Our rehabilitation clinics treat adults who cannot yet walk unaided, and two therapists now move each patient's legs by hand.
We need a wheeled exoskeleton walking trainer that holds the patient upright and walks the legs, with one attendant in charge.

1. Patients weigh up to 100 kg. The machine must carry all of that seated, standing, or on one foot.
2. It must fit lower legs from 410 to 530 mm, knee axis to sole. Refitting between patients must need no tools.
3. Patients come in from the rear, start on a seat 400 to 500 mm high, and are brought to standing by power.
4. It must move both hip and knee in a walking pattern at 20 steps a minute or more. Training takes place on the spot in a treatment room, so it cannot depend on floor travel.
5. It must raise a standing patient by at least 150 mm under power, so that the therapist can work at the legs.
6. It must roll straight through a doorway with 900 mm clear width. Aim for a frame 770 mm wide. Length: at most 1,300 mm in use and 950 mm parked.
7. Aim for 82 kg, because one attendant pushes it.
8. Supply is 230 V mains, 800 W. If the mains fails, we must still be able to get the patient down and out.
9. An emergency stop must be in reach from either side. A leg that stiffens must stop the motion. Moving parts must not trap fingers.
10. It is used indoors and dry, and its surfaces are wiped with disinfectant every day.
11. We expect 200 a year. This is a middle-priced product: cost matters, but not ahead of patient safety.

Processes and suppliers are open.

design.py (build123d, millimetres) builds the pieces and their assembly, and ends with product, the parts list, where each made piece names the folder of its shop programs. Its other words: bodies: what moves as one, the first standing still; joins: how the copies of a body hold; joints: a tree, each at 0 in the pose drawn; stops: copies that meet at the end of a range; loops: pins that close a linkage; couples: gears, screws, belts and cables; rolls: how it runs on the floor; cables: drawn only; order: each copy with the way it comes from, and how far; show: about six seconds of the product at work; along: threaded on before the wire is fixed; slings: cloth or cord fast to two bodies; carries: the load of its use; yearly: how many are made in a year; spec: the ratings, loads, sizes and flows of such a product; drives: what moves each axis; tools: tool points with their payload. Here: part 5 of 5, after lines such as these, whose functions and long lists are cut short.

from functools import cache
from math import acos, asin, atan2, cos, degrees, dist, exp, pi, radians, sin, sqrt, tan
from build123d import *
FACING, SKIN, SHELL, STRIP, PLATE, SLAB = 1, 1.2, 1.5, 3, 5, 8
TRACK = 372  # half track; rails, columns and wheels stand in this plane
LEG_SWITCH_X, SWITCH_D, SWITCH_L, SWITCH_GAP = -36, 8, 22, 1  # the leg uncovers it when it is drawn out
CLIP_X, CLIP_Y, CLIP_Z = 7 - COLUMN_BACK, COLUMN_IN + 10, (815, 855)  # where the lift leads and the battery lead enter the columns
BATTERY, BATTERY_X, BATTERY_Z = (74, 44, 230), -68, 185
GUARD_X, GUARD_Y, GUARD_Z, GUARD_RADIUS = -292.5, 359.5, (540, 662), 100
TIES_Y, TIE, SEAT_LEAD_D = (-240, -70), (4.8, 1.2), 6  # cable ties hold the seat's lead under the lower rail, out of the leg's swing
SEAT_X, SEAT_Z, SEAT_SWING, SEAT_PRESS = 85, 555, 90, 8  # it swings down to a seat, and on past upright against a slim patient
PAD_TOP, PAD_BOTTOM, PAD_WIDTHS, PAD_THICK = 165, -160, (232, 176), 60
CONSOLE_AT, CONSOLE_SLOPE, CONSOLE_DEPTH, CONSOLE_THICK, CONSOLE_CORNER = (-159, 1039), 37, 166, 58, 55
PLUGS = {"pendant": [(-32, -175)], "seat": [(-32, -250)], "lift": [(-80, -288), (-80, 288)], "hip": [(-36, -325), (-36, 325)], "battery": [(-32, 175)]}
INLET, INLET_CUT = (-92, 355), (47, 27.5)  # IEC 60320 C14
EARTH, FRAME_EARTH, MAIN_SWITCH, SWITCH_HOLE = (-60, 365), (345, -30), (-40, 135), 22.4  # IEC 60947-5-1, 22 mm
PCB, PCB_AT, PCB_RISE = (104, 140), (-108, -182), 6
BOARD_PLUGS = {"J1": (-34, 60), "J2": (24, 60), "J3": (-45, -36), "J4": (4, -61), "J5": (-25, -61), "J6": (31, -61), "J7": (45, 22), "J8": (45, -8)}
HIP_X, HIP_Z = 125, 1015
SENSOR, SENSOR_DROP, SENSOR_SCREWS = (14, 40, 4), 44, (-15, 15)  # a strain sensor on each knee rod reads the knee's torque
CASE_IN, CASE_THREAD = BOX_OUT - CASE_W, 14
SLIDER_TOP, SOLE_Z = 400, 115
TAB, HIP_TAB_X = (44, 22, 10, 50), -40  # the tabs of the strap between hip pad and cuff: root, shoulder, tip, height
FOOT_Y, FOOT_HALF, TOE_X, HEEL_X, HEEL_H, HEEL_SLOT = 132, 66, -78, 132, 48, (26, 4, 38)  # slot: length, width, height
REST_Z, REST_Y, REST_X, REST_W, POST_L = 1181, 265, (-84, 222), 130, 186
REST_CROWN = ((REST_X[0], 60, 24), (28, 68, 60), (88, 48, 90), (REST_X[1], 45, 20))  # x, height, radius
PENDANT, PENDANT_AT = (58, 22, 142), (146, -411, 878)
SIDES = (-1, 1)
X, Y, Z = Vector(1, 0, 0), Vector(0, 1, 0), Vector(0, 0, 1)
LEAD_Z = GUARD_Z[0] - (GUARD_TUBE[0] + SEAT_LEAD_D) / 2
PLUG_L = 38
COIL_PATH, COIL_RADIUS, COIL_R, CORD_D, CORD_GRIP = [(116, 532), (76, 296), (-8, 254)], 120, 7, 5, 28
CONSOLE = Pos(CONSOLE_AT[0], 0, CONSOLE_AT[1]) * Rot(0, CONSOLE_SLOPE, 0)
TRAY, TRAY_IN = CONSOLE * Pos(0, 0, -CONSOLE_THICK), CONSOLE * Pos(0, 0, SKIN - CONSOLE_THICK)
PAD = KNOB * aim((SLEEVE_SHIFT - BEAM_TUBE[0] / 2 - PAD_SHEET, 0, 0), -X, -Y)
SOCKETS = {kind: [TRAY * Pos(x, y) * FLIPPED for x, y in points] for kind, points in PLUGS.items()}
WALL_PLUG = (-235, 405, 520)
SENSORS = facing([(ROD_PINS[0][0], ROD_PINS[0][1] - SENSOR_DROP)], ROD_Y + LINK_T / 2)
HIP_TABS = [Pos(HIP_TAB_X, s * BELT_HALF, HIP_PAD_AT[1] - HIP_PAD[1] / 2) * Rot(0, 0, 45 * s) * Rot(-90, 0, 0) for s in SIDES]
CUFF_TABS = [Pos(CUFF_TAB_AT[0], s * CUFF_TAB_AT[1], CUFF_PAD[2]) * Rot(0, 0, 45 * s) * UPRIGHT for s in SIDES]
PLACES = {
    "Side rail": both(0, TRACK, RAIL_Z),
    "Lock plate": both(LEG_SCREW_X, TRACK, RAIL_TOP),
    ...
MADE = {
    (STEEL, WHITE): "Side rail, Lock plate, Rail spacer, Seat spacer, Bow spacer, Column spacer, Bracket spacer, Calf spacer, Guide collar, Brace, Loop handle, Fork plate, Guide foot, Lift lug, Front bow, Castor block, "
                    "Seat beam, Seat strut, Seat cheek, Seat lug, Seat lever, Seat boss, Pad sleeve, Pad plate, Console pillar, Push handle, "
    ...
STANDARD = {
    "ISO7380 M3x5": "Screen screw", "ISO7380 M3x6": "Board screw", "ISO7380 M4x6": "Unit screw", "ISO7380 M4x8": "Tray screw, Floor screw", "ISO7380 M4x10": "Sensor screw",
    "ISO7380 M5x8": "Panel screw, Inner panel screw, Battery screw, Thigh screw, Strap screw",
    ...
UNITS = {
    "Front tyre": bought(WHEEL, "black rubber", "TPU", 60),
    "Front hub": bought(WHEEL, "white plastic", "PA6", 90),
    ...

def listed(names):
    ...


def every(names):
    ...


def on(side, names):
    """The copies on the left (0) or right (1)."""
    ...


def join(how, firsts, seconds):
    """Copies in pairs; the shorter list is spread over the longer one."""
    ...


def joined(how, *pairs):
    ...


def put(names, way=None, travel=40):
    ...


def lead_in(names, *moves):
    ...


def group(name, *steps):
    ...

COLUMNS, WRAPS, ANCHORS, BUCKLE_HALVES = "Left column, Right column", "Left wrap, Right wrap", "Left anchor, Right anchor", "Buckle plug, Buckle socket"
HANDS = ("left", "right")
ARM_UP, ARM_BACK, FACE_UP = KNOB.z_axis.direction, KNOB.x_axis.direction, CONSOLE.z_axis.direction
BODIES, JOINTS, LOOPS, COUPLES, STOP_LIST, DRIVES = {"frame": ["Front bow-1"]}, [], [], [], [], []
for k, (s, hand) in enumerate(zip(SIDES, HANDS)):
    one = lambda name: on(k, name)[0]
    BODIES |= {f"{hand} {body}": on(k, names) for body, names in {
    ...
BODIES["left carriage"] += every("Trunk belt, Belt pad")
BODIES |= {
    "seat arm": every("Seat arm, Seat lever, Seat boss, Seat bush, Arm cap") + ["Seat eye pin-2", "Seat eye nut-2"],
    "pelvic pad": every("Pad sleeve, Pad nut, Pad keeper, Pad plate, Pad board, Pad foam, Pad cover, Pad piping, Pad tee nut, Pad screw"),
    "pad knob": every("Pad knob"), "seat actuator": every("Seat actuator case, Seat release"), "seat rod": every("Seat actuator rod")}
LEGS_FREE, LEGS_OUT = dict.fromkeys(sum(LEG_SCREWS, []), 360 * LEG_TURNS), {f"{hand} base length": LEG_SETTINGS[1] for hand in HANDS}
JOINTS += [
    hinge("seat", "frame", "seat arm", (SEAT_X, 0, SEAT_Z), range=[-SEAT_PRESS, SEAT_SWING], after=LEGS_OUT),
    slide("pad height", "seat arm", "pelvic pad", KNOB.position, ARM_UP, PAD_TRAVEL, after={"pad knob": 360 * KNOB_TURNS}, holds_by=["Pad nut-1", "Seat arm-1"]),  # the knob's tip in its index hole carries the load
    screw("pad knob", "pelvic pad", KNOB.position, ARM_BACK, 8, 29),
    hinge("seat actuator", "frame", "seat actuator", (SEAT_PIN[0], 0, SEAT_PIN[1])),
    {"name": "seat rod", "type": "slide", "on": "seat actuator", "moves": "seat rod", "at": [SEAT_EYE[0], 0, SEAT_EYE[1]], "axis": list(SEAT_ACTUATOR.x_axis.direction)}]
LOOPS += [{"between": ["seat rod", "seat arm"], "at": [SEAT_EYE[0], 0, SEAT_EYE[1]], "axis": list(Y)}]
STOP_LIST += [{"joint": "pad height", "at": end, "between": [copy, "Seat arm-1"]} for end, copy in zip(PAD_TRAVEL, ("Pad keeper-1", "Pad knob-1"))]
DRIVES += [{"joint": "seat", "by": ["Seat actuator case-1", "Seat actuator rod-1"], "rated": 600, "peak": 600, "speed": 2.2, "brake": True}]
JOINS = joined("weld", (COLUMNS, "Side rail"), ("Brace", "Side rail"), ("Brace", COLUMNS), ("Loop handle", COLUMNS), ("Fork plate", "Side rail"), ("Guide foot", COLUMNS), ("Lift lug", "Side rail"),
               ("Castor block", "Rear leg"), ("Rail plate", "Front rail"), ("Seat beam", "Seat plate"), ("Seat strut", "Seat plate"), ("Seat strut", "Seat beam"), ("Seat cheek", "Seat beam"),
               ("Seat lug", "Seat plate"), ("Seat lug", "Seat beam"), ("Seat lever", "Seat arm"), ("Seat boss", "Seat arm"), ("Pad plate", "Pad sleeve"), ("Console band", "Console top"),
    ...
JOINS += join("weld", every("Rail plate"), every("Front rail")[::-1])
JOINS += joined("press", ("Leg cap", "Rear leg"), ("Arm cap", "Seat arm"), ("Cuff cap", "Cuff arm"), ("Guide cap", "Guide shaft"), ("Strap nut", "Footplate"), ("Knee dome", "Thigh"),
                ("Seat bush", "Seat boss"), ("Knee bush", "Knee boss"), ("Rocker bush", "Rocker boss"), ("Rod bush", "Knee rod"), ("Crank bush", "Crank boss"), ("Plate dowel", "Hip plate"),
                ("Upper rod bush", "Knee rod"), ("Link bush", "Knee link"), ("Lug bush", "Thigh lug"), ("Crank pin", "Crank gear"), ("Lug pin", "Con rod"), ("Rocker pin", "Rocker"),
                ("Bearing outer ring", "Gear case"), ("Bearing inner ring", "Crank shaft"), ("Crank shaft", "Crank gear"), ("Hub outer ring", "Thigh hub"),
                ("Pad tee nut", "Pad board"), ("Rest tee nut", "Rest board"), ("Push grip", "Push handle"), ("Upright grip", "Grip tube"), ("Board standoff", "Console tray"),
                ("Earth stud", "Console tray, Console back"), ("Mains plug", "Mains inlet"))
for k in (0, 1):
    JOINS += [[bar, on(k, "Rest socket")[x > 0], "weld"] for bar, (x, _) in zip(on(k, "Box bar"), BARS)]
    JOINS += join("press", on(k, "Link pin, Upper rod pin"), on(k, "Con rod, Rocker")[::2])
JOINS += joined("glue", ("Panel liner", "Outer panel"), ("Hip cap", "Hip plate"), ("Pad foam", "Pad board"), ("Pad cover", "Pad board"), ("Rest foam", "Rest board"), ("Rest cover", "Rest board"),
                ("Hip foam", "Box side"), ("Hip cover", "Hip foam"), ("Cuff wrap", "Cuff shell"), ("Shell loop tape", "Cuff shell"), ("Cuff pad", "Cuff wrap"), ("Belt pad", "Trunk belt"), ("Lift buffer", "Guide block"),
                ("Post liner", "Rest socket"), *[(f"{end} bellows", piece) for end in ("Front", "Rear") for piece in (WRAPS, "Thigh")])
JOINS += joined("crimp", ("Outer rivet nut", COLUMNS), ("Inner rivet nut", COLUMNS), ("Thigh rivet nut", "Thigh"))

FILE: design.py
JOINS += joined("sew", ("Cuff hook tape", "Cuff wrap"), ("Cuff hook tape", "Cuff strap"), ("Cuff loop tape", "Cuff wrap"), ("Pad piping", "Pad cover"), ("Rest piping", "Rest cover"),
                ("Hip tab", "Hip cover"), ("Cuff tab", "Cuff wrap"), ("Toe hook tape, Toe loop tape, Instep hook tape, Instep loop tape", "Toe strap, Toe tab, Instep strap, Instep tab"))
JOINS += joined("sew", ("Belt strap", "Trunk belt"), (BUCKLE_HALVES, "Back strap")) + joined("tie", ("Belt strap", ANCHORS), ("Back strap", ANCHORS))
JOINS += joined("sew", ("Trunk belt", "Hip cover"))
JOINS += [[grip, f"{side} column-1", "glue"] for grip, side in zip(every("Cord grip"), ("Left", "Right", "Right"))]
JOINS += [["Mains inlet-1", "Console tray-1", "snap"], ["Pendant-1", "Loop handle-1", "snap"], *join("tie", every("Cable tie"), ["Front rail-1"])]

ORDER = [put(["Front bow-1"]), *[put(on(k, "Bow spacer"), s * Y, 50) for k, s in enumerate(SIDES)]]
for k, (s, hand) in enumerate(zip(SIDES, HANDS)):
    at, out = lambda names: on(k, names), s * Y
    ORDER += [
        group(f"{hand} column", put([every(COLUMNS)[k]]), put(at("Rail spacer, Column spacer"), -X), put(at("Guide collar"), Z), put(at("Guide foot"), out, 60), put(at("Loop handle"), X)),
        group(f"{hand} frame", put(at("Side rail")), put(at("Lift lug, Lock plate"), Z), put(at("Fork plate"), -Z), put([f"@{hand} column"], Z, 60), put(at("Brace"), -X + Z, 60), put(at("Switch weld nut"), Z, 15),
              put(at("Outer rivet nut"), out, 15), put(at("Inner rivet nut"), -out, 15), put(at("Leg switch"), Z, 15), put(at("Leg switch nut"), Z, 20),
              lead_in(at("Lift actuator case, Lift actuator rod"), 35 * Z, 80 * out), put(at("Lift foot bolt"), out, 55), put(at("Lift foot nut"), -out, 30)),
        put([f"@{hand} frame"], X, 120), put(at("Bow bolt"), out, 70), put(at("Bow nut"), -out, 20),
        put(at("Front tyre, Front hub, Front axle"), -Z, 70), put(at("Axle bolt"), out, 60), put(at("Axle nut"), -out, 20),
        group(f"{hand} rear leg", put(at("Rear leg")), put(at("Castor block"), X, 60), put(at("Leg weld nut"), -X, 25), put(at("Leg cap"), X, 15),
              put(at("Castor stem, Castor hood, Castor pedal, Castor cap, Castor rivet, Castor tyre, Castor hub"), -Z, 25)),
        put([f"@{hand} rear leg"], X, 520), put(at("Leg screw"), Z, 15), put(at("Leg keeper"), -Z, 20)]
ORDER += [
    group("front rails", put(["Rail plate-1"]), put(every("Front rail"), -X), put(["Rail plate-2"], X), put(every("Seat spacer"), -X)),
    put(["@front rails"], -X, 60), put(every("Rail bolt"), -X, 45), put(every("Rail nut"), X, 15),
    group("seat bracket", put(every("Seat plate")), put(every("Seat beam"), X), put(every("Seat lug"), X - Z), put(every("Seat strut"), X + Z), put(every("Seat cheek"), X, 80)),
    put(["@seat bracket"], X, 60), put(every("Seat washer"), -X, 10), put(every("Seat bolt"), -X, 50),
    group("pelvic pad", put(every("Pad board")), put(every("Pad tee nut"), -ARM_BACK, 15), put(every("Pad foam"), -ARM_BACK), put(every("Pad cover"), -ARM_BACK, 70), put(every("Pad piping"), -ARM_BACK, 70)),
    group("pad sleeve", put(every("Pad sleeve")), put(every("Pad plate"), -ARM_BACK)),
    group("seat arm", put(every("Seat arm")), put(every("Seat boss"), Y), put(every("Seat lever"), -Z), put(["Seat bush-1"], -Y, 20), put(["Seat bush-2"], Y, 20), put(every("Pad nut"), ARM_UP, 90),
          put(["@pad sleeve"], ARM_UP, 200), put(every("Pad keeper"), ARM_BACK, 20), put(every("Pad knob"), ARM_BACK, 40), put(every("Arm cap"), ARM_UP, 15), put(["@pelvic pad"], -ARM_BACK), put(every("Pad screw"), ARM_BACK, 15)),
    put(["@seat arm"], X, 300), put(every("Seat pivot"), -Y, 65), put(every("Seat pivot nut"), Y, 20),
    put(every("Seat actuator case, Seat actuator rod, Seat release"), -Z, 100), put(every("Seat eye pin"), -Y, 42), put(every("Seat eye nut"), Y, 15), {"put": every("Cable tie"), "in_place": "tied"},
    put(["Cord grip-1"], -Y, 50), put(every("Cord grip")[1:], Y, 50), group("battery panel", put(every("Battery panel")), put(every("Battery"), Y, 60), put(every("Battery screw"), -Y, 12)),
    put(every("Inner panel"), Y, 10), put(["@battery panel"], -Y, 60), *[put(on(k, "Inner panel screw"), -s * Y, 12) for k, s in enumerate(SIDES)]]
for k, (s, hand) in enumerate(zip(SIDES, HANDS)):
    at, out = lambda names: on(k, names), s * Y
    bearing = lambda name, n: at(f"{name} outer ring, {name} inner ring")[n::2]
    ORDER += [
        group(f"{hand} socket 1", put(at("Rest socket")[:1]), put(at("Box bar")[:2], -X), put(at("Post liner")[:1], Z, 10)),
        group(f"{hand} socket 2", put(at("Rest socket")[1:]), put(at("Box bar")[2:4], X), put(at("Box bar")[4:], -X), put(at("Post liner")[1:], Z, 10)),
        group(f"{hand} case", put(at("Gear case")), put(bearing("Bearing", 0), -out, 25), put(bearing("Bearing", 1), out, 25)),
        group(f"{hand} crank", put(at("Crank gear")), put(at("Crank shaft"), -out, 90), put(at("Crank pin"), -out, 20), put(at("Crank spacer"), out, 75)),
        group(f"{hand} link", put(at("Knee link")), put(at("Link bush"), out, 15)),
        group(f"{hand} con rod", put(at("Crank boss")), put(at("Con rod")[:1], -out, 10), put(at("Con rod")[1:], out, 25), put(at("Crank bush")[:1], -out, 20), put(at("Crank bush")[1:], out, 20),
              put(at("Lug pin"), -out), put([f"@{hand} link"], X + Z, 60), put(at("Link pin"), -out, 25)),
        group(f"{hand} thigh", put(at("Thigh")), put(at("Thigh lug"), Z, 60), put(at("Thigh hub"), Z), put(at("Knee boss"), out, 60), put(at("Knee bush")[:1], -Y, 20), put(at("Knee bush")[1:], Y, 20),
              put(at("Thigh rivet nut"), -X, 15), put(at("Thigh screw"), -X, 12), put(bearing("Hub", 1), out, 20), put(at("Hub spacer"), -out), put(bearing("Hub", 0), -out, 20),
              put(at("Knee dome"), -Z, 12), put(at("Lug bush"), -out, 15), put([f"@{hand} con rod"], -out), put(at("Lug clip"), out, 10)),
        group(f"{hand} knee rod", put(at("Knee rod")), put(at("Rod bush, Upper rod bush"), -out, 15), put(at("Knee sensor"), out, 10), put(at("Sensor screw"), out, 15)),
        group(f"{hand} rocker", put(at("Rocker boss")), put(at("Rocker")[:1], -out, 10), put(at("Rocker")[1:], out, 15), put(at("Rocker bush"), out, 30),
              put(at("Rocker pin"), -out, 45), put([f"@{hand} knee rod"], -Z, 50), put(at("Upper rod pin"), -out, 25)),
        group(f"{hand} cover", put(at("Box side")), put([every(WRAPS)[k]], out)),
        group(f"{hand} hip", put(at("Hip plate")), put(at("Plate dowel"), -out, 15), put([f"@{hand} case"], -out, 20), put(at("Hip shaft"), -out, 65), put(at("Case screw"), out, 25),
              put(at("Gearmotor, Gearbox shaft"), -out, 20), put(at("Gearbox screw"), out, 20), put(at("Motor plug"), -X, 15), put(at("Hip pinion"), -out, 25), put(at("Pinion clip"), -out, 10),
              put([f"@{hand} crank"], -out, 90), put(at("Crank clip"), out, 10), put(at("Hip cap"), out, 10), put(at("Box floor"), -out, 20), put(at("Floor screw"), -out, 12),
              put([f"@{hand} thigh"], -out, 80), put([f"@{hand} rocker"], -out), put(at("Hip clip"), -out, 10),
              put([f"@{hand} socket 1", f"@{hand} socket 2"], -out, 140), put(at("Outer bar screw"), out, 25), put([f"@{hand} cover"], -out, 150), put(at("Inner bar screw"), -out, 20),
              put(at("Front bellows"), -Z, 20), lead_in(at("Rear bellows"), -2 * Z, 40 * X), put(at("Lift skirt"), out, 10), put(at("Guide block"), out, 20), put(at("Block screw"), out, 55), put(at("Lift buffer"), out, 40),
              put(at("Lift rib"), out, 20), put(at("Rib screw"), out, 55), put(at("Lift stud"), out, 20), put(at("Lift stud screw"), -out, 20)),
        lead_in([f"@{hand} hip"], -55 * out, 700 * Z), put(at("Guide shaft"), Z, 480), put(at("Guide screw"), -Z, 25), put(at("Guide cap"), Z, 15), put(at("Lift eye pin"), out, 40),
        group(f"{hand} cuff", put(at("Cuff sleeve")), put(at("Cuff arm"), -out), put(at("Cuff shell"), X, 160), put(at("Cuff cap")[:1], X, 15), put(at("Cuff cap")[1:], -out, 15),
              put(at("Cuff wrap"), Z, 120), put(at("Cuff hook tape"), out, 10), put(at("Cuff strap"), out, 10), put(at("Cuff loop tape, Shell loop tape"), -out, 10),
              put(at("Cuff pad"), Z, 160), put(at("Cuff tab"), Z, 10)),
        group(f"{hand} slider", put(at("Calf slider")), put(at("Foot bar"), -Z)),
        group(f"{hand} footplate", put(at("Footplate")), put(at("Heel rim"), Z, 80), put(at("Strap nut")[:2], Y, 10), put(at("Strap nut")[2:], -Y, 10)),
        *[group(f"{hand} strap {n + 1}", put([strap]), put([piece], X))
          for n, (strap, piece) in enumerate(zip(at("Toe tab, Instep tab, Toe strap, Instep strap"), at("Toe loop tape, Instep loop tape, Toe hook tape, Instep hook tape")))],
        group(f"{hand} calf", put(at("Calf")), put(at("Calf spacer"), out, 55), put(at("Calf cap"), Z, 10), put(at("Knee lever"), -out), put(at("Knee plate"), out), put(at("Calf bolt"), out, 75),
              put([f"@{hand} cuff"], -Z, 500), put(at("Cuff nut"), -Z, 410), put(at("Cuff keeper, Cuff lever"), X, 20), put([f"@{hand} slider"], -Z, 290), put(at("Calf pin"), X, 45),
              put([f"@{hand} footplate"], Z, 40), put(at("Foot screw"), Z, 15), *[put([f"@{hand} strap {n}", f"@{hand} strap {n + 1}"], Z, 60) for n in (1, 3)],
              *[put(at(name)[2 * n:2 * n + 2], t * Y, 10) for name in ("Strap washer", "Strap screw") for n, t in enumerate(SIDES)]),
        put([f"@{hand} calf"], X, 400), put(at("Knee pin"), -out, 85), put(at("Knee shim"), out, 20), put(at("Knee nut"), out, 20), put(at("Rod pin"), -out, 40), put(at("Rod nut"), out, 20)]
ORDER += [
    group("tray", put(every("Console tray")), put(every("Board standoff") + ["Earth stud-1"], -FACE_UP, 20),
          put(every("Panel socket, Seat socket, Hip socket, Pendant socket, Battery socket"), -FACE_UP, 20),
          put(every("Socket nut, Hip socket nut, Pendant socket nut, Battery socket nut"), FACE_UP, 15), put(every("Mains inlet, Main switch"), -FACE_UP, 30), put(["Switch nut-3"], FACE_UP, 25),
          *[put([copy], FACE_UP, 20) for copy in on(0, "Earth washer, Earth nut, Earth lock nut")], put(every("Power supply, Changeover, Hip driver"), FACE_UP), put(every("Unit screw"), -FACE_UP, 10),
          put(every("Control board"), FACE_UP), put(every("Board screw"), FACE_UP, 10)),
    group("console", put(every("Console top")), put(every("Console pillar"), -FACE_UP), put(every("Console band"), -FACE_UP, 70), put(every("Console back"), CONSOLE.x_axis.direction),
          put(["Earth stud-2"], CONSOLE.x_axis.direction, 20), put(every("Console bracket"), X), put(every("Bracket spacer"), X, 65), put(every("Bracket cap"), -Z),
          put(every("Push handle"), -CONSOLE.x_axis.direction), put(["Push grip-1"], Y, 160), put(["Push grip-2"], -Y, 160),
          *[put([copy], -CONSOLE.x_axis.direction, 15) for copy in on(1, "Earth washer, Earth nut, Earth lock nut")],
          put(every("Touchscreen, Screen glass"), FACE_UP), put(every("Screen screw"), -FACE_UP, 10), put(every("Stop button"), FACE_UP, 45), put(every("Switch nut")[:2], -FACE_UP, 45),
          put(["@tray"], -FACE_UP, 60), put(every("Tray screw"), -FACE_UP, 12)),
    put(["@console"], -X, 100), put(every("Bracket bolt"), -X, 105), *[lead_in(on(k, "Bracket nut"), 18 * X, 60 * s * Y) for k, s in enumerate(SIDES)],
    put(every("Plug, Seat plug, Hip plug, Pendant plug, Battery plug"), -FACE_UP, 15), put(every("Mains plug"), -FACE_UP, 25), put(every("Wall plug"), Y)]
for k, (s, hand) in enumerate(zip(SIDES, HANDS)):
    at, out = lambda names: on(k, names), s * Y
    ORDER += [
        group(f"{hand} panel", put(at("Outer panel")), put(at("Panel liner"), -out, 10)), put([f"@{hand} panel"], out), put(at("Panel screw"), out, 12),
        put([every(ANCHORS)[k]], -out, 10), put(at("Anchor screw"), -out, 25), put(at("Hip foam"), -out, 30), put(at("Hip cover"), -out, 30), put(at("Hip tab"), -Z, 10),
        group(f"{hand} cushion", put(at("Rest board")), put(at("Rest tee nut"), Z, 15), put(at("Rest foam"), Z), put(at("Rest cover"), Z, 80), *[put([copy], t * Y, 10) for copy, t in zip(at("Rest piping"), SIDES)]),
        group(f"{hand} rest", put(at("Rest plate")), put(at("Index post, Rest post"), -Z), put(at("Grip tube"), Z), put([f"@{hand} cushion"], Z), put(at("Rest screw"), -Z, 20), put(at("Upright grip"), Z, 160))]

ORDER += [
    *[put([f"@{hand} rest"], Z, 180) for hand in HANDS], *[put(on(k, "Plunger body, Plunger pin"), -X, 26) for k in (0, 1)],
    group("belt", put(every("Trunk belt")), put(every("Belt pad"), Z, 260), put(every("Belt strap"), Z, 120)), {"put": ["@belt"], "in_place": "threaded"},  # its straps go through the anchors
    {"put": every("Back strap"), "in_place": "threaded"}, put(every(BUCKLE_HALVES), -X, 20),
    lead_in(every("Pendant, Pendant key"), 26 * Z, -80 * Y), put(every("Coiled cord"), -Y)]


def cable(d, finish, *spots):
    """spots: (body, point) or (body, point, direction); a bare point lies on the frame."""
    spots = [spot if isinstance(spot[0], str) else ("frame", spot) for spot in spots]
    points = [Vector(spot[1]) for spot in spots]
    ways = [Vector(spot[2]) if len(spot) > 2 else (points[min(k + 1, len(points) - 1)] - p).normalized() + (p - points[max(k - 1, 0)]).normalized() if 0 < k < len(points) - 1
            else points[max(k, 1)] - points[max(k, 1) - 1] for k, (spot, p) in enumerate(zip(spots, points))]
    return {"d": d, "finish": finish, "through": [[spot[0], list(p), list(way.normalized())] for spot, p, way in zip(spots, points, ways)]}


def from_plug(kind, k=0):
    return ("frame", (SOCKETS[kind][k] * Pos(0, 0, PLUG_L)).position, -FACE_UP)


def inside(d, finish, *spots):
    """A wire in the console, in its coordinates, z above the tray."""
    return cable(d, finish, *[tuple((TRAY * Pos(*spot)).position) for spot in spots])


def to_socket(kind, k=0):
    return (*PLUGS[kind][k], 12)


# Supply rails
#   230 V, 4 A: wall plug, fused and switched inlet, power supply; earth to the stud on the tray, and on to the frame's stud. Each stud is clinched into bare metal and has a toothed washer.
#   24 V, 29 A: power supply or battery, through the changeover and the main switch to board J1, fuse F1. On mains the changeover keeps the battery (21 to 29 V) switched off the rail
#     and charges it, save while the hips walk; it switches it in only when the supply fails, and tells the controller, which then ends the stride and allows only lowering.
#   24 V drive rail, 28 A: through relays K1 and K2 in series. Each stop button has a contact in each coil's circuit (J3), and the controller must enable both. To both hip drivers (J2) and the three bridges.
#   24 V, 1 A each: fuse F2 to coils and regulator, fuse F3 to the screen.
#   5 V, 0.3 A: regulator on the board; controller, pendant, Hall sensors, potentiometer, leg switches.
# Loads and sensors
#   Hip motors (12 A, 18 A peak) with their brakes and absolute encoders: hip drivers, by the hip leads. The drivers keep the cranks half a turn apart, so that their peaks
#     come in turn, and together take 27.4 A at most.
#   Knee sensors: the drivers' analogue inputs, by way of the gearmotor's plug and the hip leads. Each reads its rod's force, and so the knee's torque at any crank angle, dead centre too.
#     A torque 25 N m off the course learnt in the first, slow stride is a spasm: both cranks stop and turn back. For a knee that doesn't straighten they swing to and fro, short of a set angle.
#   Lift actuators (2.5 A) with Hall sensors: bridges at J4 and J5, by the lift leads. Each leg switch's lead shares their sleeve and plug.
#   Seat actuator (3.3 A) with its potentiometer: bridge at J6, by the seat lead. A gate passes "down" only with both legs out; near upright the current is cut to a third, which limits the pad's push.
#   Lifts and seat run only while their key is held, and not while the hips walk. The hips walk only with the seat upright and the lifts within their lowest 50, which set the toes' clearance.
#   The hips walk and the lifts rise only with both rear legs out. The seat goes down only with both cranks parked, thighs upright, where the pad passes cuffs and heels.
#   Screen, drivers and changeover: RS-485 at J7. Pendant: J8, by the grey cord.
BLACK, GREY, RED = "black rubber", "light grey plastic", "red plastic"
COIL_ENDS = [Vector(x, PENDANT_AT[1] + COIL_R, z) for x, z in (COIL_PATH[0], COIL_PATH[-1])]
CABLES = [
    cable(CORD_D, GREY, from_plug("pendant"), (-262, -250, 900), (-205, -395, 820), (-152, -412, 670), (-78, -412, 340), (-44, -410, 262), tuple(COIL_ENDS[1])),
    cable(CORD_D, GREY, (PENDANT_AT[0], PENDANT_AT[1], PENDANT_AT[2] - PENDANT[2] / 2 - CORD_GRIP), (136, -410, 670), tuple(COIL_ENDS[0])),
    cable(SEAT_LEAD_D, BLACK, from_plug("seat"), (-235, -268, 890), (-178, -322, 740), (-165, -325, 600), (-190, -325, 508), (-262, -305, 505), *[("frame", (GUARD_X, y, LEAD_Z), Y) for y in TIES_Y],
          (-284, -44, 503), (-268, -30, 484), (-240, -26, 476), ("seat actuator", (-213, -25, 476), X)),
    cable(7, BLACK, ("frame", (TRAY * Pos(*INLET) * Pos(-11, 0, -37)).position, -FACE_UP), (-310, 385, 930), (-270, 420, 760), (-240, 400, 600), ("frame", WALL_PLUG, -Z)),
    cable(8, BLACK, from_plug("battery"), (-262, 190, 900), (-235, 255, 800), (-175, 300, 845), (-135, 325, 856), ("frame", (CLIP_X, CLIP_Y - 6, CLIP_Z[1]), Y),
          ("frame", (CLIP_X, CLIP_Y + 6, CLIP_Z[1]), Y), (-92, 383, 838), (-87, 386, 790), (-88, 389, 700), (-96, 388, 655), (-92, 380, 500), ("frame", (-90, TRACK, BATTERY_Z + BATTERY[2]), -Z))]
for k, (s, hand) in enumerate(zip(SIDES, HANDS)):
    box = f"{hand} carriage"
    sleeved = [from_plug("lift", k), (-285, s * 295, 930), (-215, s * 318, 825), (-128, s * 324, 815), ("frame", (CLIP_X, s * (CLIP_Y - 6), CLIP_Z[0]), s * Y),
               ("frame", (CLIP_X, s * (CLIP_Y + 8), CLIP_Z[0]), s * Y), (-100, s * 386, 790), (-99, s * 390, 720), (-82, s * 390, 655), (-70, s * 388, 560)]
    CABLES += [
        cable(8, BLACK, from_plug("hip", k), (box, (-205, s * 305, 770)), (box, (PLACES["Motor plug"][k] * Pos(0, 0, PLUG_L)).position, X)),
        cable(3, BLACK, (f"{hand} knee rod", (SENSORS[k] * Pos(s * SENSOR[0] / 2, 0, SENSOR[2] / 2)).position, -X), (box, (-35, s * 212, 960), -X - Z), (box, (-40, s * CASE_IN, 925), s * Y)),
        cable(6, BLACK, *sleeved, (-40, s * 382, 450), (-21, s * TRACK, 408)),
        cable(3, BLACK, *sleeved, (-32, s * 388, 450), (-26, s * 388, 405), (-26, s * 388, 200), (-31, s * 381, 178), ("frame", (PLACES["Leg switch"][k] * Pos(0, 0, SWITCH_L)).position, -Z)),
        cable(9, "black fabric", *[(body, (tabs[k] * Pos(0, TAB[3])).position, -Z) for body, tabs in ((box, HIP_TABS), (f"{hand} cuff", CUFF_TABS))])]
JACK = {name: (PCB_AT[0] + x, PCB_AT[1] + y, PCB_RISE + 1.6) for name, (x, y) in BOARD_PLUGS.items()}
STOP_RUN = [(-105, -235, 48), (-52, -160, 48), (-48, -122, 36), (-47, -100, 26), (-47, -80, 26), (-47, 80, 26), (-47, 100, 27), (-49, 116, 40), (-53, 135, 49), (-60, 200, 50), (-95, 250, 50)]
CABLES += [
    inside(2.5, "brown plastic", (-100, 350, 26), (-100, 335, 34), (-102, 290, 34), (-104, 272, 30)),
    inside(2.5, "blue plastic", (-92, 350, 26), (-92, 335, 34), (-94, 290, 34), (-96, 272, 30)),
    inside(2.5, "green plastic", (-80, 362, 26), (-72, 364, 31), (-63, 365, 24), (*EARTH, 12)),
    inside(2.5, "green plastic", (*EARTH, 12), (-62, 345, 30), (-82, 300, 38), (-88, 272, 34)),
    inside(2.5, "green plastic", (*EARTH, 12), (-50, 362, 24), (-25, 352, 28), (-12, FRAME_EARTH[0], CONSOLE_THICK + FRAME_EARTH[1])),
    inside(6, RED, (-67.5, 215, 37), (-54, 215, 38), (-48, 215, 29.2)),
    inside(6, RED, to_socket("battery"), (-32, 182, 22), (-32, 196, 23)),
    inside(6, RED, (-52, 196, 20), (-52, 170, 26), (-46, 146, 29), (-42, 139, 20)),
    inside(6, RED, (-42, 131, 20), (-46, 120, 28), (-56, 95, 26), (-64, 75, 26), (-120, -65, 26), (-132, -95, 26), (-139, -113, 24), JACK["J1"]),
    inside(6, RED, JACK["J2"], (-86, -114, 30), (-90, -94, 22), (-90, -75.5, 14)),
    inside(5, RED, (-110, -14.5, 14), (-110, 14.5, 14)),
    inside(3, BLACK, JACK["J7"], (-64, -148, 22), (-68, -112, 20), (-70, -92, 14), (-72, -75.5, 12)),
    inside(3, BLACK, (-72, -14.5, 14), (-72, 14.5, 14)),
    inside(3, BLACK, (-62, 75.5, 12), (-61, 135, 10), (-58, 196, 10)),
    inside(3, BLACK, JACK["J7"], (-62, -152, 26), (-62, -115, 39), (-62, -95.5, 41)),
    *[inside(6, BLACK, (-42, s * 60, 12), (-26, s * 75, 14), (-23, s * 105, 26), (-22, s * 150, 38), (-24, s * 285, 38), (-34, s * 318, 28), to_socket("hip", k)) for k, s in enumerate(SIDES)],
    inside(4, GREY, JACK["J8"], (-56, -187, 24), (-42, -179, 26), to_socket("pendant")),
    inside(4, BLACK, JACK["J6"], (-69, -245, 25), (-42, -248, 26), to_socket("seat")),
    inside(4, BLACK, JACK["J4"], (-99, -252, 26), (-84, -279, 27), to_socket("lift")),
    inside(4, BLACK, JACK["J5"], (-122, -238, 36), (-50, -195, 47), (-36, -150, 44), (-35, -120, 30), (-35, -95, 26), (-33, 85, 26), (-32, 110, 34), (-34, 150, 46), (-50, 262, 46), (-72, 286, 30), to_socket("lift", 1)),
    inside(3, RED, JACK["J3"], (-148, -245, 24), (-134, -278, 26), (-125, -295.5, 26)),
    inside(3, RED, (-130, -299, 34), (-128, -275, 44), *STOP_RUN, (-126, 280, 46), (-130, 299, 34)),
    inside(3, BLACK, JACK["J3"], (-140, -212, 34), *[(x + 3.5, y, z) for x, y, z in STOP_RUN[1:]], (-116, 280, 45), (-122, 295, 32))]

SHOW = [{"move": LEGS_FREE, "seconds": 0.15}, {"move": LEGS_OUT, "seconds": 0.45}, {"move": dict.fromkeys(LEGS_FREE, 0), "seconds": 0.15},
        {"move": {"seat": SEAT_SWING}, "seconds": 0.6}, {"move": {"seat": 0}, "seconds": 0.8}, *[{"move": {"left lift": rise, "right lift": rise}, "seconds": 0.4} for rise in (120, 20)],
        {"move": {"roll": 150}, "seconds": 0.4}, {"move": {"right crank": 180}, "seconds": 0.6}, {"move": {"left crank": 720, "right crank": 900}, "seconds": 3, "steady": True}]

PIECES = {name: {"folder": name.lower().replace(" ", "_"), "material": material, "finish": finish} for (material, finish), names in MADE.items() for name in listed(names)}
PIECES["Upper rod pin"] = PIECES["Link pin"]
PIECES["Pad nut"] = PIECES["Cuff nut"] = PIECES.pop("Slide nut")
PIECES["Hip tab"] = PIECES["Cuff tab"] = PIECES.pop("Strap tab")
PIECES |= {name: {"bought": size, **({"finish": "zinc steel"} if size.startswith("ISO7380") else {})} for size, names in STANDARD.items() for name in listed(names)} | UNITS

product = {
    "name": "Wheeled exoskeleton walking trainer",
    "yearly": 200,
    "pieces": PIECES,
    "bodies": BODIES,
    "joins": JOINS,
    "joints": JOINTS,
    "loops": LOOPS,
    "couples": COUPLES,
    "stops": STOP_LIST,
    "drives": DRIVES,
    "slings": [*[[copy, "left carriage", "right carriage"] for copy in ("Trunk belt-1", "Belt strap-2")],
               *[[copy, f"{hand} carriage", f"{hand} thigh"] for k, hand in enumerate(HANDS) for copy in on(k, "Front bellows, Rear bellows")]],
    "rolls": {"along": [-1, 0, 0], "wheels": [[f"{hand} {end} wheel", on(k, tyre)[0]] for k, hand in enumerate(HANDS) for end, tyre in (("front", "Front tyre"), ("rear", "Castor tyre"))]},
    # A 100 kg patient: all of it on the seat, half on each forearm rest, half on each footplate
    "tools": [{"on": "Pad cover-1", "at": list((PAD * Pos(0, 0, PAD_THICK)).position), "payload_kg": 100},
              *[{"on": on(k, "Rest cover")[0], "at": [100, s * REST_Y, REST_Z + SLAB + REST_CROWN[2][1]], "payload_kg": 50} for k, s in enumerate(SIDES)],
              *[{"on": on(k, "Footplate")[0], "at": [HIP_X - 30, s * FOOT_Y, SOLE_Z + STRIP], "payload_kg": 50} for k, s in enumerate(SIDES)]],
    "carries": [{"on": every("Footplate"), "newtons": 1000}, {"on": ["Pad cover-1"], "newtons": 1000}, {"on": every("Rest cover"), "newtons": 1000},
                {"on": every("Cuff shell"), "newtons": 800, "way": [-1, 0, 0]}, {"on": every("Belt strap"), "newtons": 1300, "way": [-1, 0, 0]},
                {"on": every("Back strap"), "newtons": 500, "way": [1, 0, 0]}],
    "cables": CABLES,
    "order": ORDER,
    "show": SHOW,
    "spec": {"grams": 82000, "size": [None, 770, None], "volts": 230, "watts": 800},
}
